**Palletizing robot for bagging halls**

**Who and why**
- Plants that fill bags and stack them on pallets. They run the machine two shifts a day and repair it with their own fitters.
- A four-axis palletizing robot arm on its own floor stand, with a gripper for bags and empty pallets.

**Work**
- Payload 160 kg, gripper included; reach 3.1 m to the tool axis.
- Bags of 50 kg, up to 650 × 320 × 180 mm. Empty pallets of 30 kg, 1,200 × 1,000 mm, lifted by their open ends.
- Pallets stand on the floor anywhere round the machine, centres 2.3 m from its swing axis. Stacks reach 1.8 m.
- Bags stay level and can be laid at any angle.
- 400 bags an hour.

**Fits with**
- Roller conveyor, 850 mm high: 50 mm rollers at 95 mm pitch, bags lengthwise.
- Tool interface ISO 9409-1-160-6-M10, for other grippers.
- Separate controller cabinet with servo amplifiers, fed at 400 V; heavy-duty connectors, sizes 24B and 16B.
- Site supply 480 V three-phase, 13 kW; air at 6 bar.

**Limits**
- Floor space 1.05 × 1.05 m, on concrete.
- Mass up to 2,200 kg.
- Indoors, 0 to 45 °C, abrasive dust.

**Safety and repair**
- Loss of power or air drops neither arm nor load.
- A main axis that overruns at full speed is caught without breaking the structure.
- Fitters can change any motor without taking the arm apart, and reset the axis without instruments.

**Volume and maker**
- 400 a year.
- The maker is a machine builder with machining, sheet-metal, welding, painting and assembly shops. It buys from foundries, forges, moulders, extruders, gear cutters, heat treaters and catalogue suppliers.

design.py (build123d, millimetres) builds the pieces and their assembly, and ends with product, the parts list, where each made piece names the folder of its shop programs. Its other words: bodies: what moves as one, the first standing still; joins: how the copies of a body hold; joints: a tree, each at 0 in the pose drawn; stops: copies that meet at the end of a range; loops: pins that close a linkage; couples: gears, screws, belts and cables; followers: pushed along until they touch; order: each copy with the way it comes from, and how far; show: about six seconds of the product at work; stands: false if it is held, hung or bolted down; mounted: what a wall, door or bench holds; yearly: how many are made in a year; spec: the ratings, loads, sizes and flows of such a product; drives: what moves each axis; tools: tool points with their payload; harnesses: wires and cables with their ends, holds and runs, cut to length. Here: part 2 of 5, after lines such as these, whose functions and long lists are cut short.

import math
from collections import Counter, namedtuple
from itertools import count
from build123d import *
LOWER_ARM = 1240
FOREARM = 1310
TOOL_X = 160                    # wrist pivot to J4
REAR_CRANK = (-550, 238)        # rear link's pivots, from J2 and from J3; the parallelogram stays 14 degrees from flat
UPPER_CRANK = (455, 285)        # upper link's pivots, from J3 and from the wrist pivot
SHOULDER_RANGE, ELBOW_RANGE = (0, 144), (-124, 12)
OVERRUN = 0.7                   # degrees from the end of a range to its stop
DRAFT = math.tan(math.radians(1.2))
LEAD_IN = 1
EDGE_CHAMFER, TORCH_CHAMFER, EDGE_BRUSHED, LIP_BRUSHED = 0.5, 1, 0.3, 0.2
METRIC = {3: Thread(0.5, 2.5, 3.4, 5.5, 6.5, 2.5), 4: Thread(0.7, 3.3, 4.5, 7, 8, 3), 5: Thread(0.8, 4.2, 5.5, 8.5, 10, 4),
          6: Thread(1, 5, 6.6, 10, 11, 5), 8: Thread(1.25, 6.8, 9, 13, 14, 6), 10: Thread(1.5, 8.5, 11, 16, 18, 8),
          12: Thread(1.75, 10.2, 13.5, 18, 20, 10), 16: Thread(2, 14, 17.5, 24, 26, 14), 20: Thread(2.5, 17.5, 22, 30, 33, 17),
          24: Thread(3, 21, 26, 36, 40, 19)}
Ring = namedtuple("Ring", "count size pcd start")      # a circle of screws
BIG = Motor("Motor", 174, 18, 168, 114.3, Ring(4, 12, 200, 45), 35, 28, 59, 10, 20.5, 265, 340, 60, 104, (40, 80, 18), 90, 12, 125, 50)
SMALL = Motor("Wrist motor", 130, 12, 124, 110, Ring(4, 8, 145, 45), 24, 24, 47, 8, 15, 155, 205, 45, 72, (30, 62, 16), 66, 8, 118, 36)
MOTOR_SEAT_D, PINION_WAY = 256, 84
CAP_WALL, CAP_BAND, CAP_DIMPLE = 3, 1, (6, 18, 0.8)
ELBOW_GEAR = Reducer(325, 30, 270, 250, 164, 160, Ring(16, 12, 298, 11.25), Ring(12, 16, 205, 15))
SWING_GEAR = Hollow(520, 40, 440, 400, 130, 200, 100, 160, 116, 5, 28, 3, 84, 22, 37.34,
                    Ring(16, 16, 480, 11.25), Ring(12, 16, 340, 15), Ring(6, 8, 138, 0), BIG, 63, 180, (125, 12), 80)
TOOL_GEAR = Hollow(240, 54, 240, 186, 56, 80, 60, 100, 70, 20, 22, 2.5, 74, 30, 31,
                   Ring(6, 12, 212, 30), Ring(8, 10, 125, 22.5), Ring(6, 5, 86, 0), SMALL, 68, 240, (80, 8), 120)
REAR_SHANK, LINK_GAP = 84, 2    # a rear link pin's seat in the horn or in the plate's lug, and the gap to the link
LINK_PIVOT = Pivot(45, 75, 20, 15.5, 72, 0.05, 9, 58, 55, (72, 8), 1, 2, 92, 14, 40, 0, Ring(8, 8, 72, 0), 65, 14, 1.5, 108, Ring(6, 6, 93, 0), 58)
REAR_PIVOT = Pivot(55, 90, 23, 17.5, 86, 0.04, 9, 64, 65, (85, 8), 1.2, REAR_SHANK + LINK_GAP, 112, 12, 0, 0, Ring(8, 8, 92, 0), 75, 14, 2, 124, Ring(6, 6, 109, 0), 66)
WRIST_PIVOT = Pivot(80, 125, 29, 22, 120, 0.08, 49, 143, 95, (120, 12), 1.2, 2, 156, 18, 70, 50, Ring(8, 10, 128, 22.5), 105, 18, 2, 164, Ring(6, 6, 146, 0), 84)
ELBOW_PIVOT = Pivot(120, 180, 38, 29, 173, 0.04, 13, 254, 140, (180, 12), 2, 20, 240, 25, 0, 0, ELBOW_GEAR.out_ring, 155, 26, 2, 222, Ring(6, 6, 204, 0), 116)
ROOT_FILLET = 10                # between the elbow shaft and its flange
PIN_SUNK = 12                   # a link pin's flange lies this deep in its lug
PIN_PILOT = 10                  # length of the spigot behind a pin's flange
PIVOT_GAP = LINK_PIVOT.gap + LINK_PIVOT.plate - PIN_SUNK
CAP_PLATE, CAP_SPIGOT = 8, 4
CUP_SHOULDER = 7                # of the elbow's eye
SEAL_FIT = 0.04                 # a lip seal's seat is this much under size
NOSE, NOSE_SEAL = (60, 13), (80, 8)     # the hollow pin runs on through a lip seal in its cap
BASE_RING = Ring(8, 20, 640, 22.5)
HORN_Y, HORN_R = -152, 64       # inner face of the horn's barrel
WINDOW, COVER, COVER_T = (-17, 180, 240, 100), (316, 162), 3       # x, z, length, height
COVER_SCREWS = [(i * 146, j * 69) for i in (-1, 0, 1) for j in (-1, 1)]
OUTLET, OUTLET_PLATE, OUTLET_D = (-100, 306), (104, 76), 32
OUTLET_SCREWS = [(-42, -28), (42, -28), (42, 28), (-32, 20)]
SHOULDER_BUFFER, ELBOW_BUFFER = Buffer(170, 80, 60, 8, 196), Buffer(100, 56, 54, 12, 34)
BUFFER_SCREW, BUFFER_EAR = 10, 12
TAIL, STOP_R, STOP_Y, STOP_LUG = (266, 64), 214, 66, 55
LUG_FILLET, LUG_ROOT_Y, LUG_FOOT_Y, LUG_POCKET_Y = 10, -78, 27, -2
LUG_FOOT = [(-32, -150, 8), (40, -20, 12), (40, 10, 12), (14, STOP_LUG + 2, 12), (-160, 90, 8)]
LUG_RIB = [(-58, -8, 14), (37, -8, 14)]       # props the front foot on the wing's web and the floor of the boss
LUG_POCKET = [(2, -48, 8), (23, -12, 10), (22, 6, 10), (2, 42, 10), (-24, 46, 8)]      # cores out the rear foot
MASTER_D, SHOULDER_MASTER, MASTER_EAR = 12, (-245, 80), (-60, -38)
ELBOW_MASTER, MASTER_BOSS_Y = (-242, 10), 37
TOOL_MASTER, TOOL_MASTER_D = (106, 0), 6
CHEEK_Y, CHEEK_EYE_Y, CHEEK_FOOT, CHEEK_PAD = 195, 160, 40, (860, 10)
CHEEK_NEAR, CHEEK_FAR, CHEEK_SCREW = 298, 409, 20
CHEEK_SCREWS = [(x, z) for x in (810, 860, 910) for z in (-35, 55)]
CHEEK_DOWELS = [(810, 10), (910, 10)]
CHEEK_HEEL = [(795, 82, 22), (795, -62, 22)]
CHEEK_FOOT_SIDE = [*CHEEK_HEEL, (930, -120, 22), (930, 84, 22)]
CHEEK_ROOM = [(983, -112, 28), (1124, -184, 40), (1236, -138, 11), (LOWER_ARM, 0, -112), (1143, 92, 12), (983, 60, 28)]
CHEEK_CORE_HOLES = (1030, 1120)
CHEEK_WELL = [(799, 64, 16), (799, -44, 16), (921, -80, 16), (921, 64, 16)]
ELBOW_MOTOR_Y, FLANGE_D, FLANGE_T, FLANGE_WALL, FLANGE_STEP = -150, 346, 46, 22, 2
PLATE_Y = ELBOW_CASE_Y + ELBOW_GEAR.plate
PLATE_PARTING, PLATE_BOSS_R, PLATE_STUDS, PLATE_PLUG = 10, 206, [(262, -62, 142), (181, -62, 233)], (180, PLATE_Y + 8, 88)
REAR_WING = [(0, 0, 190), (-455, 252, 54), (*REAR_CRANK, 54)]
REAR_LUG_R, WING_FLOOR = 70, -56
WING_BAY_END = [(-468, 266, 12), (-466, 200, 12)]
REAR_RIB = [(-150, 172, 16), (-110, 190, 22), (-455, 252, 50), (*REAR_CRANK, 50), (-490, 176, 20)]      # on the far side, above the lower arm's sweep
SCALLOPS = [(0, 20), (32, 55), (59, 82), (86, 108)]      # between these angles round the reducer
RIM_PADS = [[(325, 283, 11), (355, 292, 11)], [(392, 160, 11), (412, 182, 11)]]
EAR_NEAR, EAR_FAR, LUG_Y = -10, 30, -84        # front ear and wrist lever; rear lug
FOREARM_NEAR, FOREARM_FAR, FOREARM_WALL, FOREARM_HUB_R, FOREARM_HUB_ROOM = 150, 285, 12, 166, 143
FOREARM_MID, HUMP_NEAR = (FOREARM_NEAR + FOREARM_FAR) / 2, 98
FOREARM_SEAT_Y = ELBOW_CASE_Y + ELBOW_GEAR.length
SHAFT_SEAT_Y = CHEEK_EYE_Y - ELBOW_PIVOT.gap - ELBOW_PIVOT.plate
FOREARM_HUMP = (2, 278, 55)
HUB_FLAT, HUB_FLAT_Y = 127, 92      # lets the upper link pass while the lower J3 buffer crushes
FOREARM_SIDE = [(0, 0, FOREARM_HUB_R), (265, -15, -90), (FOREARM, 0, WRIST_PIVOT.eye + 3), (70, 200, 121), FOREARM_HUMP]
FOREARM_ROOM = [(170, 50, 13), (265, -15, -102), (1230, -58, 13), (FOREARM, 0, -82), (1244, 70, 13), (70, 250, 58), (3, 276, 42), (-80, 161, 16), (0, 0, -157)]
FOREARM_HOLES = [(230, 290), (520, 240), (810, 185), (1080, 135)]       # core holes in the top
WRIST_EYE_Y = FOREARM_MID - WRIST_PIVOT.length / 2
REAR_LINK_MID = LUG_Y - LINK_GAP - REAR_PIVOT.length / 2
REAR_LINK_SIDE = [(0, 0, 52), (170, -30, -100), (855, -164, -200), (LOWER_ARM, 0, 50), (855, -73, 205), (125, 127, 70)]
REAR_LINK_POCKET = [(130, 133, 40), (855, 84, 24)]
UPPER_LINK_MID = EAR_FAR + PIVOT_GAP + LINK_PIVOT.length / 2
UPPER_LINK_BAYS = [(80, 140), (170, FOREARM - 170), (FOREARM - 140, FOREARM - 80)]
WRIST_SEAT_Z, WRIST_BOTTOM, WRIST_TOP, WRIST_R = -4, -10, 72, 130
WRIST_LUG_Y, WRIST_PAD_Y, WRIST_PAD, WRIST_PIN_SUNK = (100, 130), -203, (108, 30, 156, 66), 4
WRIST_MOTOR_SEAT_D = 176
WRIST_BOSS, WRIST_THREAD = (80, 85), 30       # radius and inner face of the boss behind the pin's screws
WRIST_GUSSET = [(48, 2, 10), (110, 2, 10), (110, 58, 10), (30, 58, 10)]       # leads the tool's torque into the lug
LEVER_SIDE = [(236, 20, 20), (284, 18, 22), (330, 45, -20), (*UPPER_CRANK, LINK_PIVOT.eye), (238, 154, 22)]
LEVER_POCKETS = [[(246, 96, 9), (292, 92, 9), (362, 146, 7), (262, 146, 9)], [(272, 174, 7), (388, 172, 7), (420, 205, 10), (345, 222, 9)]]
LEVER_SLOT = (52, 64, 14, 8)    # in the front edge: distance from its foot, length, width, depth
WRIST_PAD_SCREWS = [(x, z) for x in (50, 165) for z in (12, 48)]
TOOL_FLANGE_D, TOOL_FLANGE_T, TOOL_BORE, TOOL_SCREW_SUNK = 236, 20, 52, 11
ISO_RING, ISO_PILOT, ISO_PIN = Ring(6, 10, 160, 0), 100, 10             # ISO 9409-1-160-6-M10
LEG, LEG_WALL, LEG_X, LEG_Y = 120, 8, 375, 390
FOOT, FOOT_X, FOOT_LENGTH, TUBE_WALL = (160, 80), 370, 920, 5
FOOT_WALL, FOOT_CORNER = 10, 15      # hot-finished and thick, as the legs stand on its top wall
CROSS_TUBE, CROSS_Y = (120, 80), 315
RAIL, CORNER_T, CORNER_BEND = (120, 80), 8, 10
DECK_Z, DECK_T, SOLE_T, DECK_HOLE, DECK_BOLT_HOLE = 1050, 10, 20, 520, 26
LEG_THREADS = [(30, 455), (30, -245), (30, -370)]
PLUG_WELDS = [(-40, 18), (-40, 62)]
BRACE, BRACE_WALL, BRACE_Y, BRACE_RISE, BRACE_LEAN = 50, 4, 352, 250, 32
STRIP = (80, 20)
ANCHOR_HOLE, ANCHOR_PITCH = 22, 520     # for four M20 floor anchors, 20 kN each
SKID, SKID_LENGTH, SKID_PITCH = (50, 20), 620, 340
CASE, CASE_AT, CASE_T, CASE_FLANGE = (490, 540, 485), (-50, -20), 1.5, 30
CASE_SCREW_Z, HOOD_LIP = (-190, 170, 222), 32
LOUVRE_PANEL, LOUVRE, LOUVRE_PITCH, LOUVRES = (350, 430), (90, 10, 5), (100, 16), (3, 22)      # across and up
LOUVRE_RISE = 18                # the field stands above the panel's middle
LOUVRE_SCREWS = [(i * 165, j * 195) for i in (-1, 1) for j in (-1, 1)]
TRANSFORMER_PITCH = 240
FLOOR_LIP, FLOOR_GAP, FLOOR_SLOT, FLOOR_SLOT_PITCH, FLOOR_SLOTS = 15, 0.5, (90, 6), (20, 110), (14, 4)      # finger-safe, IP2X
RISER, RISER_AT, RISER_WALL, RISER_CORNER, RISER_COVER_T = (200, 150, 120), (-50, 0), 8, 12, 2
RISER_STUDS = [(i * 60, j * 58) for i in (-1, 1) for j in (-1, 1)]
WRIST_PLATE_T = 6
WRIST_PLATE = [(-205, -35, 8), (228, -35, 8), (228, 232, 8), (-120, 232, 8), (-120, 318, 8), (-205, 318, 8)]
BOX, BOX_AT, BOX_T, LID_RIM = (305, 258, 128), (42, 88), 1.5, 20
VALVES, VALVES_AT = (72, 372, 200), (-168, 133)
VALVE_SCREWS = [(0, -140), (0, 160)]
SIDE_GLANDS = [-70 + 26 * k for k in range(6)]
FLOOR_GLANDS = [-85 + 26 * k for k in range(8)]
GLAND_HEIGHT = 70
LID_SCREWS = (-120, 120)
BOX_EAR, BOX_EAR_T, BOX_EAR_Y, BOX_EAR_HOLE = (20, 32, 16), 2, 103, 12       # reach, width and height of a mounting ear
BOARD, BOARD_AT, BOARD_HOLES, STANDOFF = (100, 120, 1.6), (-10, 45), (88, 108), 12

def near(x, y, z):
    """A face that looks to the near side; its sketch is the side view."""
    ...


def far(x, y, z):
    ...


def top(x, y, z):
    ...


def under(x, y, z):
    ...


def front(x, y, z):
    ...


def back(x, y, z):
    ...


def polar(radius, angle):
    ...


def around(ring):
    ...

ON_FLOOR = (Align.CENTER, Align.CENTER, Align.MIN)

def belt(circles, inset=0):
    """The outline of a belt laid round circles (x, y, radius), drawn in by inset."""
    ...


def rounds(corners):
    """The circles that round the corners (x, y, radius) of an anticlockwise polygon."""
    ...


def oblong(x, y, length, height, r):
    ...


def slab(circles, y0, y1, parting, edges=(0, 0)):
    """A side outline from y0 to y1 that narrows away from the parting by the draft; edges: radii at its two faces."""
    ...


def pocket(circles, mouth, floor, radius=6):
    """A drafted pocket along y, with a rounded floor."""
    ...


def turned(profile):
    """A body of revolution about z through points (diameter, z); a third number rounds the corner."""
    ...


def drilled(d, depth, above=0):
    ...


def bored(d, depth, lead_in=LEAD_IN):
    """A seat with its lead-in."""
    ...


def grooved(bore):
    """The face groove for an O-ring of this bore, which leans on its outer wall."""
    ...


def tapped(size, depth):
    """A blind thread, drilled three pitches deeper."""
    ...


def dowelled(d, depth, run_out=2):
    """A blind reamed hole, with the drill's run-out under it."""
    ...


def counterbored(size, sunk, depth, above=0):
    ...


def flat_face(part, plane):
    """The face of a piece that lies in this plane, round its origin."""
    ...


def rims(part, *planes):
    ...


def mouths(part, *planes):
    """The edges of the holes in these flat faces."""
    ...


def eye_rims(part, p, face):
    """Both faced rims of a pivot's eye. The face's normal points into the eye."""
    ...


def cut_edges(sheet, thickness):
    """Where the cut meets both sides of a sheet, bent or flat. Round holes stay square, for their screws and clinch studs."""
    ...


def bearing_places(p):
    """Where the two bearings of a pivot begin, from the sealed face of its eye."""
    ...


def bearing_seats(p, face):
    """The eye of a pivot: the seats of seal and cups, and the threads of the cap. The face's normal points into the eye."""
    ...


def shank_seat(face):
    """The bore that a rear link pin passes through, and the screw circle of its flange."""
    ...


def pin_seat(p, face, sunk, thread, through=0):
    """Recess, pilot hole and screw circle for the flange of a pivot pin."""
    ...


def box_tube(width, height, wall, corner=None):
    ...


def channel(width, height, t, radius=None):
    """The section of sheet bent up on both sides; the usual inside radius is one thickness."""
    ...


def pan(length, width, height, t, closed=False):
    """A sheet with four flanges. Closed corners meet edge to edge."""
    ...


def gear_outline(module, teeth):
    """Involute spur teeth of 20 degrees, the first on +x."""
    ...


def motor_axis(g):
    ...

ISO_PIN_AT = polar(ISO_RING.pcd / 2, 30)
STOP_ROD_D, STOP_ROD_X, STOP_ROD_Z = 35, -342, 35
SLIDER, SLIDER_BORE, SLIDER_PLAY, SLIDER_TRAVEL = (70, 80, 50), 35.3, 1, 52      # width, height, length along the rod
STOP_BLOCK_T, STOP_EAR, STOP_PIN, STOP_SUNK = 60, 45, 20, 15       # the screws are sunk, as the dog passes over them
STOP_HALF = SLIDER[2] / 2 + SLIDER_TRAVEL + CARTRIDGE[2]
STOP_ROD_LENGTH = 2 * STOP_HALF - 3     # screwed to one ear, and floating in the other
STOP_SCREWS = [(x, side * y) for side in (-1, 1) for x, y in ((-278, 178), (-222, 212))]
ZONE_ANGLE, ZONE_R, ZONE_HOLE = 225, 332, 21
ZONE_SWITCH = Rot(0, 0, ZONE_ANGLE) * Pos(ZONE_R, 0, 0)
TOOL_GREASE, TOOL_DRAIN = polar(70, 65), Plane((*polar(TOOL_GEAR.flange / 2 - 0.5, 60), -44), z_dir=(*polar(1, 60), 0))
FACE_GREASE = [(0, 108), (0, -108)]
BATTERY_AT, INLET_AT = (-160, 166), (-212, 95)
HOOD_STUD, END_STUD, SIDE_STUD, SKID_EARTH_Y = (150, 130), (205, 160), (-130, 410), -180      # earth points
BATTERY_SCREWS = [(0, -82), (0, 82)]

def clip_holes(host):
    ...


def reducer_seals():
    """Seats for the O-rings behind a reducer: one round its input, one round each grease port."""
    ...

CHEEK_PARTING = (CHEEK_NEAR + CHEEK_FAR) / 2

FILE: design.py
def cheek_skin(stock=0):
    """In the lower arm's frame. Its far side, and the nose that carries the inner bearing deep in the forearm's hub"""
    inner, outer = CHEEK_NEAR, CHEEK_FAR
    with BuildPart() as skin:
        add(slab([*CHEEK_HEEL, (1125, -185, 50), (LOWER_ARM, 0, ELBOW_PIVOT.eye + 10)], inner, outer, CHEEK_PARTING, (0, 8)))
        add(slab(CHEEK_FOOT_SIDE, CHEEK_Y - stock, inner, CHEEK_PARTING))
        add(pocket(CHEEK_WELL, outer + 1, CHEEK_Y + CHEEK_FOOT + 2, 5), mode=Mode.SUBTRACT)
        add(slab([(LOWER_ARM, 0, ELBOW_PIVOT.eye)], CHEEK_EYE_Y - stock, CHEEK_EYE_Y + ELBOW_PIVOT.length + stock, CHEEK_PARTING))
    return skin.part


def cheek_room(past=0):
    """The core that makes the cheek a closed box, with its necks through the back"""
    half = (CHEEK_FAR - CHEEK_NEAR) / 2 - 12.5
    with BuildPart() as room:
        add(slab(CHEEK_ROOM, CHEEK_PARTING - half, CHEEK_PARTING + half, CHEEK_PARTING, (8, 8)))
        with Locations(*((x, CHEEK_PARTING, 60) for x in CHEEK_CORE_HOLES)):
            Cylinder(22, 70 + past, align=ON_FLOOR)
    return room.part


def elbow_eye_room(past=0):
    """The core of the eye, which swells between the two cups' shoulders"""
    p, (first, second) = ELBOW_PIVOT, bearing_places(ELBOW_PIVOT)
    neck, wide, start = p.outer - 2 * CUP_SHOULDER, 2 * p.eye - 34, first + p.width
    return far(LOWER_ARM, CHEEK_EYE_Y, 0) * turned([(0, -past), (neck, -past), (neck, start + 12, 4), (wide, start + 30, 8), (wide, second - 30, 8), (neck, second - 12, 4),
                                                    (neck, p.length + past), (0, p.length + past)])


def make_elbow_cheek():
    with BuildPart() as cheek:
        add(cheek_skin())
        add([cheek_room(), elbow_eye_room(1)], mode=Mode.SUBTRACT)
        eye, foot = far(LOWER_ARM, CHEEK_EYE_Y, 0), near(CHEEK_PAD[0], CHEEK_Y, CHEEK_PAD[1])
        chamfer(eye_rims(cheek.part, ELBOW_PIVOT, eye) + rims(cheek.part, foot), EDGE_CHAMFER)
        bearing_seats(ELBOW_PIVOT, eye)
        with Locations(*(far(x, CHEEK_Y + CHEEK_FOOT + 2, z) for x, z in CHEEK_SCREWS)):
            counterbored(CHEEK_SCREW, 2, CHEEK_FOOT + 2)
        with Locations(*(near(x, CHEEK_Y, z) for x, z in CHEEK_DOWELS)):
            dowelled(12, 22)
        clip_holes("Elbow cheek")
    return cheek.part


def ear_slope(depth):
    """The plane in which the plate's front wing falls from the boss to the ear, sunk by depth."""
    out = Vector(UPPER_CRANK[0], 0, UPPER_CRANK[1]).normalized()
    return Plane(out * 480 + Vector(0, EAR_NEAR - 2 + depth, 0), z_dir=Vector(0, 1, 0) - out * 0.21)


def elbow_stop_faces():
    """The seats of the two J3 buffers on the plate: x runs outward along the forearm's tail as it arrives."""
    ends = ((ELBOW_RANGE[0] - OVERRUN, 1), (ELBOW_RANGE[1] + OVERRUN, -1))
    return [Plane(Rot(0, -angle, 0) * Plane((-STOP_R, STOP_Y, way * (TAIL[1] / 2 + ELBOW_BUFFER.height)), x_dir=(-1, 0, 0), z_dir=(0, 0, -way)).location) for angle, way in ends]


def lug_foot(face, outline=LUG_FOOT):
    """The side outline of the foot under a J3 lug"""
    centres = [face.from_local_coords((out, 0, -behind)) for out, behind, _ in outline]
    return [(c.X, c.Z, r) for c, (_, _, r) in zip(centres, outline)][::-round(face.y_dir.Y)]


def stop_lug(face):
    """The lug behind a J3 buffer, filleted into its foot"""
    foot, crown, r = LUG_FOOT_Y - STOP_Y, ELBOW_BUFFER.width / 2, LUG_FILLET
    half = [(STOP_LUG / 2 + r + 1, foot - 6, 0), (STOP_LUG / 2 + r + 1, foot, 0), (STOP_LUG / 2, foot, r), (STOP_LUG / 2, crown, 4)]
    middle = Plane(face.offset(-STOP_LUG / 2).origin, x_dir=face.z_dir, z_dir=face.z_dir.cross(Vector(0, 1, 0)))
    with BuildPart() as lug:
        extrude(middle * Face(belt(rounds(half + [(-x, y, radius) for x, y, radius in reversed(half)]))), 130, both=True)
        add(slab(lug_foot(face), PLATE_PARTING, STOP_Y + crown + 1, PLATE_PARTING), mode=Mode.INTERSECT)
        add(pocket([(0, 0, FOREARM_HUB_R + 4)], STOP_Y + crown + 1, PLATE_PARTING, 0), mode=Mode.SUBTRACT)
    return lug.part


def scallop(first, last):
    """A pocket between two ribs of the boss, whose rim swells toward the ear."""
    def rim(angle):
        return 170 + 51 * math.cos(math.radians(angle - 54))

    angles = (first, (first + last) / 2, last)
    return rounds([(*polar(176, first), 7), *((*polar(rim(a), a), r) for a, r in zip(angles, (7, 60, 7))), (*polar(176, last), 7), (*polar(176, angles[1]), 60)])


def elbow_plate_skin(stock=0):
    bay = [(232, 4, 12), (420, 208, 10), (*UPPER_CRANK, -66), (374, 287, 10), (142, 214, 12), (30, 42, -190)]
    with BuildPart() as dish:
        add(pocket(bay, -90, 25, 0))
        split(bisect_by=ear_slope(20), keep=Keep.BOTTOM)
    with BuildPart() as hollow:
        add(pocket(bay, EAR_FAR, -60, 0))
        split(bisect_by=ear_slope(38), keep=Keep.TOP)
    with BuildPart() as wing:
        add(slab([(0, 0, 198), (*UPPER_CRANK, 54)], -80, EAR_FAR - 4, PLATE_PARTING, (0, 6)))
        split(bisect_by=ear_slope(0), keep=Keep.TOP)
        add([dish.part, hollow.part], mode=Mode.SUBTRACT)
    with BuildPart() as skin:
        add(slab([(0, 0, PLATE_BOSS_R), (30, 42, 185)], PLATE_Y + 8, EAR_FAR - 2, PLATE_PARTING, (10, 8)))
        add(wing.part)
        add(slab([(0, 0, ELBOW_GEAR.flange / 2 + 8)], PLATE_Y - stock, PLATE_Y + 12, PLATE_PARTING))
        add(slab([(*UPPER_CRANK, LINK_PIVOT.eye + 3)], EAR_NEAR - 6, EAR_FAR + stock, PLATE_PARTING, (4, 0)))
        add(pocket([(*UPPER_CRANK, 52)], EAR_NEAR - 7, EAR_NEAR, 3), mode=Mode.SUBTRACT)
        add([slab([(x, z, 15)], y, -25, PLATE_PARTING, (3, 0)) for x, y, z in PLATE_STUDS])
        add([slab(pad, -32, 6, PLATE_PARTING, (3, 0)) for pad in RIM_PADS])
        # rear wing
        add(slab(REAR_WING, LUG_Y + 3, -36, PLATE_PARTING, (6, 0)))
        add(pocket([(-160, 178, 14), *WING_BAY_END, (-236, 8, 14), (0, 0, -PLATE_BOSS_R - 14)], LUG_Y, WING_FLOOR), mode=Mode.SUBTRACT)
        add(slab(REAR_RIB, -40, LUG_Y + REAR_SHANK - 4, PLATE_PARTING, (0, 6)))
        add(pocket([(-230, 196, 12), *WING_BAY_END], LUG_Y + REAR_SHANK, -36), mode=Mode.SUBTRACT)
        add(slab([(*REAR_CRANK, REAR_LUG_R)], LUG_Y - stock, LUG_Y + REAR_SHANK + stock, PLATE_PARTING))
        add(slab([(*ELBOW_MASTER, 16), (-PLATE_BOSS_R + 10, ELBOW_MASTER[1], 16)], -40, MASTER_BOSS_Y, PLATE_PARTING, (0, 3)))
        add([pocket(scallop(*angles), PLATE_Y, PLATE_Y + 30, 4) for angles in SCALLOPS], mode=Mode.SUBTRACT)
        fore, rear = elbow_stop_faces()
        add(slab(lug_foot(rear), LUG_ROOT_Y, LUG_FOOT_Y, PLATE_PARTING) - pocket(lug_foot(rear, LUG_POCKET), LUG_ROOT_Y - 1, LUG_POCKET_Y, 5))
        add(pocket([(0, 0, 178), (30, 42, 162)], EAR_FAR, PLATE_Y + 52, 10), mode=Mode.SUBTRACT)
        add(slab(lug_foot(fore), LUG_POCKET_Y, LUG_FOOT_Y, PLATE_PARTING) - pocket([(0, 0, ELBOW_GEAR.barrel / 2 + 15)], EAR_FAR, LUG_POCKET_Y - 1, 0))
        add(slab(lug_foot(fore, LUG_RIB), LUG_ROOT_Y, LUG_POCKET_Y + 1, PLATE_PARTING).split(ear_slope(27)))
        add([stop_lug(face) for face in elbow_stop_faces()])
    return skin.part


def make_elbow_plate():
    with BuildPart() as plate:
        add(elbow_plate_skin())
        lug = near(REAR_CRANK[0], LUG_Y, REAR_CRANK[1])
        chamfer(rims(plate.part, near(0, PLATE_Y, 0), lug, lug.offset(-REAR_SHANK), far(UPPER_CRANK[0], EAR_FAR, UPPER_CRANK[1])), EDGE_CHAMFER)
        with Locations(near(0, PLATE_Y, 0)):
            bored(ELBOW_GEAR.barrel, 60)
            with around(ELBOW_GEAR.case_ring):
                tapped(ELBOW_GEAR.case_ring.size, 34)
        pin_seat(LINK_PIVOT, far(UPPER_CRANK[0], EAR_FAR, UPPER_CRANK[1]), PIN_SUNK, 0, EAR_FAR - EAR_NEAR - PIN_SUNK)
        shank_seat(far(REAR_CRANK[0], LUG_Y + REAR_SHANK, REAR_CRANK[1]))
        with Locations(far(ELBOW_MASTER[0], MASTER_BOSS_Y, ELBOW_MASTER[1])):
            drilled(MASTER_D, MASTER_BOSS_Y - LUG_Y)
        with Locations(*elbow_stop_faces()), GridLocations(ELBOW_BUFFER.pitch, 0, 2, 1):
            drilled(METRIC[BUFFER_SCREW].clear, STOP_LUG)
        with Locations(*(near(*place) for place in (*PLATE_STUDS, PLATE_PLUG))):
            tapped(10, 15)
        chamfer(mouths(plate.part, near(UPPER_CRANK[0], EAR_NEAR, UPPER_CRANK[1]), *(near(*place) for place in PLATE_STUDS)), EDGE_CHAMFER)
        clip_holes("Elbow plate")
    return plate.part


def motor_flange_skin(stock=0):
    with BuildPart() as skin:
        add(slab([(0, 0, FLANGE_D / 2)], FLANGE_STEP, FLANGE_T + stock, FLANGE_WALL, (5, 0)))
        add(slab([(0, 0, MOTOR_SEAT_D / 2)], -stock, 5, FLANGE_WALL))
        if stock:
            add(pocket([(0, 0, ELBOW_GEAR.flange / 2 - stock)], FLANGE_T + stock + 1, FLANGE_WALL + stock, 3), mode=Mode.SUBTRACT)
    return skin.part


def sawn_ends(bar, axis):
    ends = bar.faces().sort_by(axis)
    return ends[0].edges() + ends[-1].edges()


def counterbore_mouths(flange):
    return flat_face(flange, near(0, FLANGE_STEP, 0)).inner_wires().sort_by(SortBy.LENGTH)[:ELBOW_GEAR.case_ring.count]


def make_motor_flange():
    with BuildPart() as flange:
        add(motor_flange_skin())
        chamfer(rims(flange.part, near(0, 0, 0), far(0, FLANGE_T, 0)), EDGE_CHAMFER)
        with Locations(far(0, FLANGE_T, 0)):
            bored(ELBOW_GEAR.flange, FLANGE_T - FLANGE_WALL)
        with Locations(far(0, FLANGE_WALL, 0)):
            reducer_seals()
        with Locations(near(0, 0, 0)):
            bored(BIG.pilot, FLANGE_WALL)
            grooved(BIG.o_ring)
            with around(BIG.ring):
                drilled(BIG.ring.size, FLANGE_WALL)
            with around(ELBOW_GEAR.case_ring):
                counterbored(ELBOW_GEAR.case_ring.size, 13, FLANGE_WALL)
            with Locations(*FACE_GREASE):
                drilled(10, FLANGE_WALL)
        chamfer([wire.edge() for wire in counterbore_mouths(flange.part)], EDGE_CHAMFER)
    return flange.part


def hub_flat(grow=0):
    return pocket(oblong(0, HUB_FLAT + 40, 2 * FOREARM_HUB_R, 80 + 2 * grow, 10), FOREARM_SEAT_Y - 8, HUB_FLAT_Y + grow)


def forearm_skin(stock=0):
    with BuildPart() as skin:
        add(slab(FOREARM_SIDE, FOREARM_NEAR, FOREARM_FAR, FOREARM_MID, (20, 20)))
        x, z, r = FOREARM_HUMP
        add(slab([(0, 20, 140), (60, 250, 60), (x, z, r - 4)], HUMP_NEAR, FOREARM_NEAR + 22, FOREARM_MID, (18, 0)))
        add(slab([(0, 0, FOREARM_HUB_R - 4)], FOREARM_SEAT_Y + 5, FOREARM_NEAR + 22, FOREARM_MID, (8, 0)))
        add(slab([(0, 0, ELBOW_GEAR.carrier / 2 + 6)], FOREARM_SEAT_Y - stock, FOREARM_SEAT_Y + 10, FOREARM_MID))
        half = TAIL[1] / 2 + (FOREARM_MID - STOP_Y) * DRAFT
        flank = [(-136, half + 26, 5), (-164, half, 10), (-TAIL[0], half, 8)]       # the tail flares into the hub
        add(slab(rounds(flank + [(px, -pz, radius) for px, pz, radius in reversed(flank)]), FOREARM_SEAT_Y + 4, FOREARM_MID + 5, FOREARM_MID))
        add([pocket([(0, 0, FOREARM_HUB_ROOM)], FOREARM_FAR + 1, FOREARM_SEAT_Y + 24, 6) - hub_flat(16), hub_flat()], mode=Mode.SUBTRACT)
        add(slab([(0, 0, ELBOW_PIVOT.flange / 2 + 6)], FOREARM_SEAT_Y + 20, SHAFT_SEAT_Y + 8, FOREARM_SEAT_Y))
        add(slab([(FOREARM, 0, WRIST_PIVOT.eye)], WRIST_EYE_Y - stock, WRIST_EYE_Y + WRIST_PIVOT.length + stock, FOREARM_MID))
    return skin.part


def forearm_room(past=0):
    with BuildPart() as room:
        add(slab(FOREARM_ROOM, FOREARM_NEAR + FOREARM_WALL, FOREARM_FAR - FOREARM_WALL, FOREARM_MID, (10, 10)))
        add(slab([(-58, 170, 14), (0, 0, -160), (98, 150, 14), (55, 252, 42), (4, 276, 34)], 112, FOREARM_MID, FOREARM_MID, (10, 0)))
        with Locations(*((x, FOREARM_MID, z - 50) for x, z in FOREARM_HOLES)):
            Cylinder(30, 70 + past, align=ON_FLOOR)
    return room.part


def make_forearm():
    with BuildPart() as arm:
        add(forearm_skin())
        add(forearm_room(), mode=Mode.SUBTRACT)
        with Locations(far(0, SHAFT_SEAT_Y + 8, 0)):
            bored(ELBOW_PIVOT.flange, 8)
        with Locations(near(0, FOREARM_SEAT_Y, 0)):
            bored(ELBOW_GEAR.pilot, 10)
            drilled(ELBOW_GEAR.pilot - 2, SHAFT_SEAT_Y - FOREARM_SEAT_Y)
            with around(ELBOW_GEAR.out_ring):
                drilled(METRIC[ELBOW_GEAR.out_ring.size].clear, SHAFT_SEAT_Y - FOREARM_SEAT_Y)
        eye = far(FOREARM, WRIST_EYE_Y, 0)
        chamfer(eye_rims(arm.part, WRIST_PIVOT, eye), EDGE_CHAMFER)
        bearing_seats(WRIST_PIVOT, eye)
        with Locations(near(ELBOW_MASTER[0], FOREARM_SEAT_Y + 4, ELBOW_MASTER[1])):
            dowelled(MASTER_D, 20, 0.5)
        clip_holes("Forearm")
    return arm.part


def rear_link_skin(stock=0):
    """Bowed, to pass the elbow's motor flange."""
    y0, y1 = REAR_LINK_MID - 26, REAR_LINK_MID + 26
    with BuildPart() as skin:
        add(slab(REAR_LINK_SIDE, y0, y1, REAR_LINK_MID, (6, 6)))
        add([pocket(REAR_LINK_POCKET, y0 - 1, REAR_LINK_MID - 8), pocket(REAR_LINK_POCKET, y1 + 1, REAR_LINK_MID + 8)], mode=Mode.SUBTRACT)
        for x in (0, LOWER_ARM):
            add(slab([(x, 0, REAR_PIVOT.eye)], HORN_Y + LINK_GAP - stock, LUG_Y - LINK_GAP + stock, REAR_LINK_MID))
    return skin.part


def make_rear_link():
    with BuildPart() as link:
        add(rear_link_skin())
        for eye in (far(0, HORN_Y + LINK_GAP, 0), near(LOWER_ARM, LUG_Y - LINK_GAP, 0)):
            chamfer(eye_rims(link.part, REAR_PIVOT, eye), EDGE_CHAMFER)
            bearing_seats(REAR_PIVOT, eye)
        clip_holes("Rear link")
    return link.part


def upper_link_skin(stock=0):
    mid, half = UPPER_LINK_MID, LINK_PIVOT.length / 2
    with BuildPart() as skin:
        add(slab([(0, 0, 24), (FOREARM, 0, 24)], mid - 20, mid + 20, mid, (3, 3)))
        for x0, x1 in UPPER_LINK_BAYS:
            bay = oblong((x0 + x1) / 2, 0, x1 - x0 + 16, 28, 7)
            add([pocket(bay, mid - 21, mid - 7, 4), pocket(bay, mid + 21, mid + 7, 4)], mode=Mode.SUBTRACT)
        for x in (0, FOREARM):
            add(slab([(x, 0, LINK_PIVOT.eye)], mid - half - stock, mid + half + stock, mid))
    return skin.part


def make_upper_link():
    with BuildPart() as link:
        add(upper_link_skin())
        for eye in (far(x, EAR_FAR + PIVOT_GAP, 0) for x in (0, FOREARM)):
            chamfer(eye_rims(link.part, LINK_PIVOT, eye), EDGE_CHAMFER)
            bearing_seats(LINK_PIVOT, eye)
    return link.part


def lever_slot(grow=0):
    along, length, width, depth = LEVER_SLOT
    edge = (near(0, 0, 0) * belt(LEVER_SIDE)).edges().filter_by(GeomType.LINE).sort_by(Axis.X)[-1]
    foot, head = sorted((edge @ 0, edge @ 1), key=lambda p: p.Z)
    up = (head - foot).normalized()
    with BuildPart() as slot:
        with BuildSketch(Plane(foot + up * along + Vector(0, (EAR_NEAR + EAR_FAR) / 2 - 2.5, 0), x_dir=up, z_dir=Vector(0, 1, 0).cross(up))):
            SlotOverall(length + 2 * grow, width + 2 * grow)
        extrude(amount=depth + 3 * grow, both=True)
    return slot.part

def wrist_skin(stock=0):
    x, y = motor_axis(TOOL_GEAR)
    height, middle = WRIST_TOP - WRIST_BOTTOM, (WRIST_TOP + WRIST_BOTTOM) / 2
    with BuildPart() as skin:
        extrude(top(0, 0, WRIST_BOTTOM - 5) * Face(belt([(TOOL_X, 0, WRIST_R), (TOOL_X + x, y, 86)])), height + 10)
        add(slab(oblong(TOOL_X, middle, 420, height, 20), -220, 220, 0), mode=Mode.INTERSECT)
        fillet([e for f in skin.faces().sort_by(Axis.Z)[-2:] for e in f.edges() if abs(e.center().Y) > 1], 8)
        add(slab(oblong(*WRIST_PAD, 12), WRIST_PAD_Y - stock, -60, 0))
        add(slab(LEVER_SIDE, EAR_NEAR - 2, EAR_FAR - 3, 0, (5, 5)))
        add(slab([(*UPPER_CRANK, LINK_PIVOT.eye - 5)], 5, EAR_FAR + stock, 0))
        add([pocket(bay, mouth, floor, 4) for bay in LEVER_POCKETS for mouth, floor in ((EAR_NEAR - 3, -1), (EAR_FAR, 13))], mode=Mode.SUBTRACT)
        add(slab([(0, 0, 90), (104, -16, -14), (130, 36, 30)], WRIST_LUG_Y[0], WRIST_LUG_Y[1] - 4, 0, (4, 0)))
        add(slab([(0, 0, 88)], WRIST_LUG_Y[0] + 8, WRIST_LUG_Y[1] + stock, 0))
        add(slab([(0, 0, WRIST_BOSS[0])], WRIST_BOSS[1], WRIST_LUG_Y[0] + 6, 0, (3, 0)))
        add(slab(WRIST_GUSSET, WRIST_LUG_Y[0] - 40, WRIST_LUG_Y[0] + 6, 0, (6, 0)))
        add(slab([(3, -14, 86)], -WRIST_LUG_Y[1], -WRIST_LUG_Y[0], 0, (8, 4)))
        add(lever_slot(), mode=Mode.SUBTRACT)
    return skin.part


def lever_mouths(wrist):
    """Where the pin's pilot hole and threads come out of the lever's near side."""
    side = near(UPPER_CRANK[0], EAR_NEAR - 2, UPPER_CRANK[1])
    return flat_face(wrist, side).inner_wires().filter_by(lambda wire: len(wire.edges()) == 1)


def make_wrist_housing():
    g = TOOL_GEAR
    with BuildPart() as wrist:
        add(wrist_skin())
        lug, lever = far(0, WRIST_LUG_Y[1], 0), far(UPPER_CRANK[0], EAR_FAR, UPPER_CRANK[1])
        chamfer(rims(wrist.part, lug, lever, near(WRIST_PAD[0], WRIST_PAD_Y, WRIST_PAD[1])), EDGE_CHAMFER)
        with Locations(under(TOOL_X, 0, WRIST_SEAT_Z)):
            drilled(g.flange + 2, 0, above=16)
            bored(g.carrier + 8, g.gear_z + g.gear_width + 4)
            drilled(g.tube + 6, 80)
            with around(g.case_ring):
                tapped(g.case_ring.size, 28)
        with Locations(top(TOOL_X, 0, WRIST_SEAT_Z + g.motor_z)):
            drilled(g.seal[0] + 12, 0, above=12)
            bored(*g.seal)
            with Locations(motor_axis(g)):
                drilled(WRIST_MOTOR_SEAT_D, 0, above=12)
                bored(SMALL.pilot, 7)
                grooved(SMALL.o_ring)
                drilled(86, g.motor_z - 9)
                with around(SMALL.ring):
                    tapped(SMALL.ring.size, 15)
        with Locations(top(TOOL_X + TOOL_GREASE[0], TOOL_GREASE[1], WRIST_SEAT_Z + g.motor_z)):
            drilled(20, 0, above=12)
            drilled(10, 24)
        pin_seat(WRIST_PIVOT, lug, WRIST_PIN_SUNK, WRIST_THREAD, WRIST_LUG_Y[1] - WRIST_PIN_SUNK - WRIST_BOSS[1])
        pin_seat(LINK_PIVOT, lever, PIN_SUNK, 0, EAR_FAR - EAR_NEAR - PIN_SUNK + 2)
        chamfer(lever_mouths(wrist.part).edges(), EDGE_CHAMFER)
        with Locations(*(near(x, WRIST_PAD_Y, z) for x, z in WRIST_PAD_SCREWS)):
            tapped(8, 20)
        clip_holes("Wrist housing")
    return wrist.part


# ================================================================== turned and hobbed pieces
SHAFT_PLAY = 0.04               # taken off a spigot that slides into its bore
REGISTER_PLAY = 0.15            # the same, where the bore is large and milled
JOURNAL_PLAY = 0.02             # g6, ground: the cones slide on, and the locknut clamps them
TUBE_FIT = 0.07                 # s6, ground: a cable tube in its reducer's carrier


def pin_end(p):
    return p.length - CAP_SPIGOT + p.nut_height + 2


def root_fillet(p):
    return ROOT_FILLET if p is ELBOW_PIVOT else LEAD_IN


def pin_profile(p, stock=0):
    face, foot, run_out, end = -p.gap, -p.gap - p.plate, p.length - CAP_SPIGOT - 3.5 * p.pitch, pin_end(p)
    spigot, flange, journal, collar = p.spigot - SHAFT_PLAY, p.flange - REGISTER_PLAY, p.bore - JOURNAL_PLAY + stock, p.collar - JOURNAL_PLAY + stock
    mouth = p.hollow and p.hollow + 2 * LEAD_IN
    pilot = [(mouth, foot - PIN_PILOT), (spigot - 2, foot - PIN_PILOT), (spigot, foot + 1 - PIN_PILOT), (spigot, foot)] if p.spigot else [(0, foot)]
    tip = [(NOSE[0], end), (NOSE[0], end + NOSE[1] - 1), (NOSE[0] - 2, end + NOSE[1]), (mouth, end + NOSE[1]),
           (p.hollow, end + NOSE[1] - LEAD_IN), (p.hollow, foot - PIN_PILOT + LEAD_IN)] if p.hollow else [(0, end)]
    return [*pilot, (flange - 2, foot), (flange, foot + 1), (flange, face), (collar, face, root_fillet(p)), (collar, p.first - 1), (collar - 2, p.first),
            (journal, p.first, p.fillet), (journal, run_out - 1), (p.bore, run_out), (p.bore, end - 1.5), (p.bore - 3, end), *tip]


def pivot_pin(p):
    with BuildPart() as pin:
        add(turned(pin_profile(p)))
        with Locations(top(0, 0, -p.gap)), around(p.ring):
            if p.spigot:
                counterbored(p.ring.size, p.ring.size, p.plate)
            else:
                drilled(METRIC[p.ring.size].clear, p.plate)
        if p is LINK_PIVOT:
            with Locations(under(0, 0, -p.gap - p.plate - PIN_PILOT)):
                tapped(8, 10)
    return pin.part


def make_link_pin():
    return pivot_pin(LINK_PIVOT)


def make_rear_link_pin():
    return pivot_pin(REAR_PIVOT)


def make_wrist_pin():
    return pivot_pin(WRIST_PIVOT)


def make_elbow_shaft():
    return pivot_pin(ELBOW_PIVOT)


def cap_lip(p):
    """How far a cap reaches into its eye."""
    return CAP_SPIGOT if p is ELBOW_PIVOT else CAP_SPIGOT + p.width - p.cup


def cap_profile(p):
    (seat, deep), hole, room, spigot, lip = NOSE_SEAL, p.hollow and NOSE[0] + 6, p.nut + 4, p.outer - REGISTER_PLAY, cap_lip(p)
    crown = p.nut_height + (deep + 2 if p.hollow else 4)
    middle = [(seat + 1, crown), (seat - SEAL_FIT, crown - 1), (seat - SEAL_FIT, crown - deep), (hole, crown - deep)] if p.hollow else [(0, crown)]
    return [(hole, p.nut_height), (room, p.nut_height), (room, -CAP_SPIGOT / 2), (p.cage, -CAP_SPIGOT / 2), (p.cage, -lip), (spigot - 0.6, -lip), (spigot, 0.3 - lip), (spigot, 0),
            (p.cap, 0), (p.cap, CAP_PLATE - 1), (p.cap - 2, CAP_PLATE), (p.outer + 4, CAP_PLATE), (p.outer + 4, crown - 2), (p.outer, crown), *middle]


def pivot_cap(p):
    with BuildPart() as cap:
        add(turned(cap_profile(p)))
        with Locations(top(0, 0, CAP_PLATE)), around(p.cap_ring):
            drilled(METRIC[p.cap_ring.size].clear, CAP_PLATE)
    return cap.part


def make_link_cap():
    return pivot_cap(LINK_PIVOT)


def make_rear_link_cap():
    return pivot_cap(REAR_PIVOT)


def make_wrist_cap():
    return pivot_cap(WRIST_PIVOT)


def make_elbow_cap():
    return pivot_cap(ELBOW_PIVOT)


def tube_profile(g, stock=0):
    d = g.tube + TUBE_FIT + stock
    return [(g.tube - 10, -g.length), (g.tube - 2, -g.length), (d, 2 + stock - g.length), (d, g.tube_top - 2 - stock), (g.tube - 2, g.tube_top), (g.tube - 10, g.tube_top)]


def make_swing_tube():
    with BuildPart() as tube:
        add(turned(tube_profile(SWING_GEAR)))
    return tube.part


def make_tool_tube():
    with BuildPart() as tube:
        add(turned(tube_profile(TOOL_GEAR)))
    return tube.part


def blank_profile(bore, tip, width):
    return [(bore, 0.5), (bore + 1, 0), (tip, 0), (tip, width), (bore + 1, width), (bore, width - 0.5)]


def pinion_width(m):
    return m.reach - m.collar + 1


def centre_gear(g):
    with BuildPart() as gear:
        extrude(gear_outline(g.module, g.teeth), g.gear_width, dir=(0, 0, 1))
        add(turned(blank_profile(g.gear_bore, 400, g.gear_width)), mode=Mode.INTERSECT)
        with Locations(top(0, 0, g.gear_width)), around(g.gear_ring):
            counterbored(g.gear_ring.size, g.gear_ring.size + 1, g.gear_width)
    return gear.part


def keyway_top(m):
    return m.key_top + 0.3


def pinion(g):
    m, width = g.motor, pinion_width(g.motor)
    with BuildPart() as gear:
        extrude(gear_outline(g.module, g.pinion), width, dir=(0, 0, 1))
        add(turned(blank_profile(m.shaft, 400, width)), mode=Mode.INTERSECT)
        Box(keyway_top(m), m.key, width, align=(Align.MIN, Align.CENTER, Align.MIN), mode=Mode.SUBTRACT)      # DIN 6885
    return gear.part


def make_swing_centre_gear():
    return centre_gear(SWING_GEAR)


def make_tool_centre_gear():
    return centre_gear(TOOL_GEAR)


def make_swing_pinion():
    return pinion(SWING_GEAR)


def make_tool_pinion():
    return pinion(TOOL_GEAR)


TOOL_FLANGE_PROFILE = [(TOOL_BORE, 6), (ISO_PILOT, 6), (ISO_PILOT, 1), (ISO_PILOT + 2, 0), (TOOL_FLANGE_D - 4, 0), (TOOL_FLANGE_D, 2),
                       (TOOL_FLANGE_D, TOOL_FLANGE_T), (TOOL_GEAR.pilot + 2, TOOL_FLANGE_T), (TOOL_GEAR.pilot, TOOL_FLANGE_T - 1),
                       (TOOL_GEAR.pilot, TOOL_FLANGE_T - 7), (TOOL_BORE, TOOL_FLANGE_T - 7)]


def make_tool_flange():
    with BuildPart() as flange:
        add(turned(TOOL_FLANGE_PROFILE))
        with Locations(under(0, 0, 0)), around(TOOL_GEAR.out_ring):
            counterbored(TOOL_GEAR.out_ring.size, TOOL_SCREW_SUNK, TOOL_FLANGE_T)
        with around(ISO_RING):
            Hole(ISO_RING.size / 2)
        with Locations(ISO_PIN_AT):
            Hole(ISO_PIN / 2)
        with Locations(TOOL_MASTER):
            Hole(TOOL_MASTER_D / 2)
    return flange.part


# ================================================================== stop of the swing
def stop_ears():
    """The outer faces of the block's two ears, on the axis of the rod."""
    return [face(STOP_ROD_X, side * (STOP_HALF + STOP_EAR), STOP_ROD_Z) for face, side in ((far, 1), (near, -1))]


def make_stop_block(broken=True):
    """A crescent round the reducer, notched for two anchor bolts."""
    face, tip, end = STOP_ROD_X + SLIDER[0] / 2 + 2 * SLIDER_PLAY, STOP_ROD_X - SLIDER[0] / 2, STOP_HALF + STOP_EAR
    x, y = polar(BASE_RING.pcd / 2, 180 - BASE_RING.start)
    half = [(-266, 36, 60), (-242, 112, 60), (-186, 192, 20), (-186, end, 30), (tip, end, 4), (tip, STOP_HALF, 2), (face, STOP_HALF, 4),
            (face, y + 21, 4), (x + 21, y + 21, 20), (x + 21, y - 21, 20), (face, y - 21, 4)]
    with BuildPart() as block:
        extrude(Face(belt(rounds(half + [(px, -py, r) for px, py, r in reversed(half)]))), STOP_BLOCK_T)
        if broken:
            chamfer(rims(block.part, top(0, 0, STOP_BLOCK_T), under(0, 0, 0)), TORCH_CHAMFER)
        with Locations(top(0, 0, STOP_BLOCK_T)), Locations(*STOP_SCREWS):
            counterbored(16, STOP_SUNK, STOP_BLOCK_T)
        for ear, d in zip(stop_ears(), (METRIC[16].clear, STOP_PIN + 0.5)):
            with Locations(ear):
                drilled(d, STOP_EAR)
    return block.part


def make_stop_rod():
    with BuildPart() as rod:
        Cylinder(STOP_ROD_D / 2, STOP_ROD_LENGTH, align=ON_FLOOR)
        with Locations(under(0, 0, 0), top(0, 0, STOP_ROD_LENGTH)):
            tapped(16, 30)
    return rod.part


def make_stop_slider():
    with BuildPart() as slider:
        with Locations((0, SLIDER_PLAY - STOP_ROD_Z)):
            Box(*SLIDER, align=(Align.CENTER, Align.MIN, Align.CENTER))
        with Locations(top(0, 0, SLIDER[2] / 2)):
            bored(SLIDER_BORE, SLIDER[2])
    return slider.part


# ================================================================== encoder caps
def cap_ring(m):
    return Ring(4, 4, m.body - 20, 45)


def eight_sided(across, z, radius=5):
    return top(0, 0, z) * belt([(*polar((across / 2 - radius) / math.cos(math.pi / 8), 22.5 + 45 * k), radius) for k in range(8)])


def encoder_cap_body(m, wall=0):
    """The cap's outside, or with a wall the room in it. Four flutes let the screws reach the rim."""
    with BuildPart() as body:
        across, height = m.body - 2 - 2 * wall, m.cap - wall
        add(Solid.make_loft([eight_sided(across, 0, 14 - wall), eight_sided(across - 0.14 * height, height, 14 - wall - 0.07 * height)], ruled=True))
        fillet(body.faces().sort_by(Axis.Z)[-1].edges(), 7 - wall)
        if not wall:
            stub, across, deep = CAP_DIMPLE       # round the stub of the gate
            add(turned([(stub, height), (across, height), (across - 2, height - deep), (stub + 1, height - deep)]), mode=Mode.SUBTRACT)
            band = 0.35 * m.cap
            add(Solid.make_loft([eight_sided(across + 2 * CAP_BAND, 0, 14 + CAP_BAND), eight_sided(across + 2 * CAP_BAND - 0.14 * band, band, 14 + CAP_BAND - 0.07 * band)], ruled=True))
        flute = [(0, 0, 6 + wall), (30, 0, 9 + wall)]
        floor = 0 if wall else CAP_WALL
        with around(cap_ring(m)):
            add(Solid.make_loft([top(0, 0, z) * belt(flute, -0.03 * z) for z in (floor, m.cap + 1)], ruled=True), mode=Mode.SUBTRACT)
    return body.part


def encoder_notch(m):
    """Opening at the rim for the encoder's socket."""
    with BuildPart() as notch:
        with BuildSketch(back(12 - m.body / 2, 0, 0)):
            Trapezoid(28, 26, 85, align=(Align.CENTER, Align.MIN))
        extrude(amount=14)
    return notch.part


def encoder_cap(m):
    with BuildPart() as cap:
        add(encoder_cap_body(m))
        add([encoder_cap_body(m, CAP_WALL), encoder_notch(m)], mode=Mode.SUBTRACT)
        with around(cap_ring(m)):
            Hole(METRIC[4].clear / 2, CAP_WALL)
    return cap.part


def make_encoder_cap():
    return encoder_cap(BIG)


def make_wrist_encoder_cap():
    return encoder_cap(SMALL)


# ================================================================== sheet metal on the arm
def make_turret_cover(broken=True):
    with BuildPart() as cover:
        with BuildSketch():
            RectangleRounded(*COVER, 6)
            with Locations(*COVER_SCREWS):
                Circle(METRIC[6].clear / 2, mode=Mode.SUBTRACT)
        extrude(amount=COVER_T)
        if broken:
            chamfer(cut_edges(cover.part, COVER_T), EDGE_BRUSHED)
    return cover.part


def make_outlet_plate():
    with BuildPart() as plate:
        with BuildSketch():
            x, y = OUTLET_PLATE[0] / 2, OUTLET_PLATE[1] / 2
            add(Face(belt(rounds([(-x, -y, 5), (x, -y, 5), (x, y, 5), (20 - x, y, 5), (-x, y - 16, 5)]))))
            Circle(OUTLET_D / 2 + 0.25, mode=Mode.SUBTRACT)
            with Locations(*OUTLET_SCREWS):
                Circle(METRIC[6].clear / 2, mode=Mode.SUBTRACT)
        extrude(amount=COVER_T)
    return plate.part


def make_wrist_plate(broken=True):
    with BuildPart() as plate:
        with BuildSketch():
            add(Face(belt(rounds(WRIST_PLATE))))
            with Locations(*WRIST_PAD_SCREWS):
                Circle(METRIC[8].clear / 2, mode=Mode.SUBTRACT)
            with Locations(VALVES_AT), Locations(*VALVE_SCREWS):
                Circle(METRIC[6].clear / 2, mode=Mode.SUBTRACT)
            with Locations(BOX_AT), GridLocations(BOX[0] + 2 * BOX_EAR_HOLE, 2 * BOX_EAR_Y, 2, 2):
                Circle(2.5, mode=Mode.SUBTRACT)
        extrude(amount=WRIST_PLATE_T)
        if broken:
            chamfer(cut_edges(plate.part, WRIST_PLATE_T), EDGE_CHAMFER)
        clip_holes("Wrist plate")
    return plate.part


def make_box_ear():
    (reach, width, height), t = BOX_EAR, BOX_EAR_T
    with BuildPart() as ear:
        extrude(Plane.XZ * Face(belt(rounds([(0, 0, 2 * t), (reach, 0, 0), (reach, t, 0), (t, t, t), (t, height, 0), (0, height, 0)]))), width / 2, both=True)
        with Locations((BOX_EAR_HOLE, 0)):
            Hole(METRIC[6].clear / 2)
    return ear.part


def gland_faces():
    return [front(BOX[0] / 2, y, GLAND_HEIGHT) for y in SIDE_GLANDS] + [near(x, -BOX[1] / 2, GLAND_HEIGHT) for x in FLOOR_GLANDS]


def lid_screw_faces(out, z):
    return [face(x, way * out, z) for face, way in ((far, 1), (near, -1)) for x in LID_SCREWS]


def make_junction_box(broken=True):
    with BuildPart() as box:
        add(pan(*BOX, BOX_T, closed=True))      # the corners of box and lid are TIG-welded tight, and drawn without the beads
        with Locations(*gland_faces()):
            Hole(8.1, 2 * BOX_T)
        with Locations(*lid_screw_faces(BOX[1] / 2, BOX[2] - 8)):
            Hole(1.6, 2 * BOX_T)
        with Locations(*((x - BOX_AT[0], z - BOX_AT[1]) for x, z in WRIST_PAD_SCREWS)):
            Hole(METRIC[8].clear / 2, 2 * BOX_T)
        with Locations(BOARD_AT), GridLocations(*BOARD_HOLES, 2, 2):
            Hole(2.1, 2 * BOX_T)
        if broken:
            chamfer(cut_edges(box.part, BOX_T), EDGE_BRUSHED)
    return box.part


LID = (BOX[0] + 2 * BOX_T + 1, BOX[1] + 2 * BOX_T + 0.4)
GASKET, GASKET_SQUEEZE = (12, 5), 1.6
LID_TOP = BOX[2] + GASKET[1] - GASKET_SQUEEZE + BOX_T


def make_junction_lid(broken=True):
    with BuildPart() as lid:
        add(pan(*LID, LID_RIM, BOX_T, closed=True))
        with Locations(*lid_screw_faces(LID[1] / 2, LID_TOP - BOX[2] + 8)):
            Hole(2.5, 2 * BOX_T)
        if broken:
            chamfer(cut_edges(lid.part, BOX_T), EDGE_BRUSHED)
    return lid.part


def make_io_board():
    with BuildPart() as board:
        Box(*BOARD, align=ON_FLOOR)
        with GridLocations(*BOARD_HOLES, 2, 2):
            Hole(1.6)
    return board.part


# ================================================================== stand
def sawn_tube(width, height, wall, length, corner=None):
    with BuildPart() as tube:
        extrude(box_tube(width, height, wall, corner), length / 2, both=True)
    return tube.part


BETWEEN_FEET = 2 * FOOT_X - FOOT[0]


def make_foot():
    return sawn_tube(*FOOT, FOOT_WALL, FOOT_LENGTH, FOOT_CORNER)


def make_foot_cap():
    with BuildPart() as cap:
        with BuildSketch():
            RectangleRounded(*FOOT, FOOT_CORNER)
            with Locations((0, FOOT_WALL + 4 - FOOT[1] / 2)):
                Circle(3, mode=Mode.SUBTRACT)       # vent and drain
        extrude(amount=TUBE_WALL)
    return cap.part


def make_floor_strip():
    with BuildPart() as strip:
        Box(*STRIP, BETWEEN_FEET)
        with Locations(Plane.XZ), GridLocations(0, ANCHOR_PITCH, 1, 2):
            Hole(ANCHOR_HOLE / 2)
    return strip.part


def make_cross_tube():
    return sawn_tube(*CROSS_TUBE, TUBE_WALL, BETWEEN_FEET)


def make_leg():
    with BuildPart() as leg:
        add(sawn_tube(LEG, LEG, LEG_WALL, DECK_Z - FOOT[1]))
        with Locations(near(0, -LEG / 2, 0)), Locations(*LEG_THREADS):      # for the site's conduit clips
            drilled(8, LEG_WALL)
    return leg.part


def stand_rail(length):
    with BuildPart() as rail:
        add(sawn_tube(*RAIL, TUBE_WALL, length))
        chamfer(sawn_ends(rail.part, Axis.Z), EDGE_BRUSHED)
    return rail.part


def make_side_rail():
    return stand_rail(2 * LEG_X - LEG)


def make_end_rail():
    return stand_rail(2 * LEG_Y - LEG)


BRACE_LENGTH = BRACE_RISE / math.cos(math.radians(BRACE_LEAN))


def make_brace():
    c, s = polar(1, BRACE_LEAN)
    with BuildPart() as brace:
        extrude(box_tube(BRACE, BRACE, BRACE_WALL), 2 * BRACE_LENGTH, both=True)
        split(bisect_by=Plane((0, 0, 0), z_dir=(-s, 0, c)), keep=Keep.TOP)
        split(bisect_by=Plane((0, 0, BRACE_LENGTH), z_dir=(c, 0, s)), keep=Keep.BOTTOM)
    return brace.part


def make_corner_plate():
    a, b, r = LEG / 2, LEG / 2 + CORNER_T, CORNER_BEND
    with BuildPart() as plate:
        extrude(Face(belt(rounds([(b, 1 - a, 0), (b, b, r + CORNER_T), (1 - a, b, 0), (1 - a, a, 0), (a, a, r), (a, 1 - a, 0)]))), RAIL[1])
        with Locations(*(face for along, z in PLUG_WELDS for face in (front(b, along, z), far(along, b, z)))):
            drilled(10, CORNER_T)
    return plate.part


def make_deck(broken=True):
    with BuildPart() as deck:
        with BuildSketch():
            RectangleRounded(2 * (LEG_X + CORNER_T) + LEG, 2 * (LEG_Y + CORNER_T) + LEG, CORNER_BEND + CORNER_T)
            Circle(DECK_HOLE / 2, mode=Mode.SUBTRACT)
        extrude(amount=DECK_T)
        if broken:
            chamfer(deck.faces().filter_by(Plane.XY).edges(), EDGE_CHAMFER)
        with around(BASE_RING):
            Hole(DECK_BOLT_HOLE / 2)
        with Locations(ZONE_SWITCH):
            Hole(ZONE_HOLE / 2)
    return deck.part


def make_sole_plate(broken=True):
    """Eight lobes, one under each anchor bolt."""
    lobes = [(*polar(r, BASE_RING.start + 45 * k + a), 10) for k in range(8) for r, a in ((415, -15), (415, 15), (362, 22.5))]
    with BuildPart() as plate:
        extrude(Face(belt(rounds(lobes))), SOLE_T)
        if broken:      # the lower edge lies in the weld
            chamfer(rims(plate.part, top(0, 0, SOLE_T)), TORCH_CHAMFER)
        Hole(DECK_HOLE / 2)
        with around(BASE_RING):
            Hole(BASE_RING.size / 2)
        with Locations(ZONE_SWITCH):
            Hole(ZONE_HOLE / 2)
    return plate.part


PANEL_SCREW_Y = CASE[1] / 2 - 18


def make_skid():
    with BuildPart() as skid:
        Box(SKID[0], SKID_LENGTH, SKID[1], align=ON_FLOOR)
        with Locations((0, CASE_AT[1])):
            with GridLocations(0, TRANSFORMER_PITCH, 1, 2):
                Hole(5)
            with Locations((0, -PANEL_SCREW_Y), (0, PANEL_SCREW_Y), (0, SKID_EARTH_Y)):
                Hole(3)
    return skid.part


# ================================================================== transformer case
END_PANEL = (CASE[0] - 2 * CASE_T, CASE[2] - CASE_T)
LOUVRE_SPOTS = [((i - (LOUVRES[0] - 1) / 2) * LOUVRE_PITCH[0], LOUVRE_RISE + (k - (LOUVRES[1] - 1) / 2) * LOUVRE_PITCH[1]) for k in range(LOUVRES[1]) for i in range(LOUVRES[0])]


def make_end_panel(broken=True):
    with BuildPart() as panel:
        add(pan(*END_PANEL, CASE_FLANGE, CASE_T))
        with BuildSketch():
            with Locations((0, LOUVRE_RISE)):
                RectangleRounded(LOUVRES[0] * LOUVRE_PITCH[0], LOUVRES[1] * LOUVRE_PITCH[1] + 10, 10)
            with Locations(*LOUVRE_SCREWS):
                Circle(1.6)
            with Locations((-INLET_AT[0], INLET_AT[1])):
                Circle(OUTLET_D / 2 + 0.25)
            with Locations((-END_STUD[0], END_STUD[1])):
                Circle(3)
        extrude(amount=CASE_T, mode=Mode.SUBTRACT)
        with Locations(*(face(way * END_PANEL[0] / 2, y, 18) for face, way in ((front, 1), (back, -1)) for y in CASE_SCREW_Z)):
            Hole(1.6, 2 * CASE_T)
        with Locations(*(near(way * SKID_PITCH / 2, -END_PANEL[1] / 2, 18) for way in (-1, 1))):
            Hole(3.5, 2 * CASE_T)
        with Locations(far(BATTERY_AT[0], END_PANEL[1] / 2, CASE[1] / 2 - BATTERY_AT[1] - BATTERY_SCREWS[1][1])):
            Hole(3.5, 2 * CASE_T)       # clears the outer screw of the battery case, under the hood
        if broken:
            chamfer(cut_edges(panel.part, CASE_T), EDGE_BRUSHED)
    return panel.part


def make_louvre_panel():
    length, width, height = LOUVRE
    with BuildPart() as hood:
        with BuildSketch(Plane.YZ):
            Polygon((-width / 2, 0), (width / 2, 0), (-width / 2, height), align=None)
        extrude(amount=length / 2, both=True)
        for way in (-1, 1):
            split(bisect_by=Plane((way * length / 2, 0, 0), z_dir=(way, 0, 1)), keep=Keep.BOTTOM)
    with BuildPart() as brushed:
        add(hood.part)
        chamfer(brushed.faces().sort_by(Axis.Y)[0].edges().sort_by(Axis.Z)[1:], LIP_BRUSHED)
    with BuildPart() as panel:
        Box(*LOUVRE_PANEL, CASE_T, align=ON_FLOOR)
        chamfer(cut_edges(panel.part, CASE_T), EDGE_BRUSHED)
        with Locations(*LOUVRE_SCREWS):
            Hole(2.5)
        with Locations(top(0, 0, CASE_T)), Locations(*LOUVRE_SPOTS):
            add(brushed.part)
        with Locations(*LOUVRE_SPOTS):
            add(hood.part, mode=Mode.SUBTRACT)
    return panel.part


def hood_screw_faces(levels):
    return [face(way * CASE[0] / 2, j * PANEL_SCREW_Y, END_PANEL[1] / 2 + z - CASE[2]) for face, way in ((front, 1), (back, -1)) for j in (-1, 1) for z in levels]


def make_case_side(broken=True):
    with BuildPart() as side:
        with BuildSketch():
            Rectangle(CASE[1], CASE[2] - HOOD_LIP - 0.5, align=(Align.CENTER, Align.MIN))
            with Locations(*((j * PANEL_SCREW_Y, END_PANEL[1] / 2 + z) for j in (-1, 1) for z in CASE_SCREW_Z[:2])):
                Circle(2.75, mode=Mode.SUBTRACT)
            with Locations(SIDE_STUD):
                Circle(3, mode=Mode.SUBTRACT)
        extrude(amount=CASE_T)
        if broken:
            chamfer(cut_edges(side.part, CASE_T), EDGE_BRUSHED)
    return side.part


def make_case_hood(broken=True):
    with BuildPart() as hood:
        extrude(far(0, 0, 0) * channel(CASE[0], HOOD_LIP, CASE_T), CASE[1] / 2, both=True)
        if broken:
            chamfer(cut_edges(hood.part, CASE_T), EDGE_BRUSHED)
        with Locations(*hood_screw_faces(CASE_SCREW_Z[2:])):
            Hole(2.75, 2 * CASE_T)
        with Locations(BATTERY_AT), Locations(*BATTERY_SCREWS):
            Hole(1.6, 2 * CASE_T)
        with Locations(HOOD_STUD):
            Hole(3, 2 * CASE_T)
        with Locations((RISER_AT[0] - CASE_AT[0], RISER_AT[1] - CASE_AT[1])), Locations(*RISER_STUDS):
            Hole(3, 2 * CASE_T)
    return hood.part


def make_case_floor(broken=True):
    """Shuts the case between its end panels, and lets the cooling air in"""
    with BuildPart() as floor:
        extrude(Plane.XZ * channel(END_PANEL[0] - 2 * FLOOR_GAP, FLOOR_LIP, CASE_T), CASE[1] / 2 - CASE_FLANGE - FLOOR_GAP, both=True)
        with BuildSketch():
            with GridLocations(*FLOOR_SLOT_PITCH, *FLOOR_SLOTS):
                SlotOverall(*FLOOR_SLOT, rotation=90)
            with GridLocations(SKID_PITCH, TRANSFORMER_PITCH, 2, 2):
                Circle(METRIC[10].clear / 2)
            with Locations((SKID_PITCH / 2, SKID_EARTH_Y)):
                Circle(METRIC[6].clear / 2)
        extrude(amount=CASE_T, mode=Mode.SUBTRACT)
        if broken:
            chamfer(cut_edges(floor.part, CASE_T), EDGE_BRUSHED)
    return floor.part


def riser_ends():
    return [near(0, -RISER[1] / 2, 0), far(0, RISER[1] / 2, 0)]
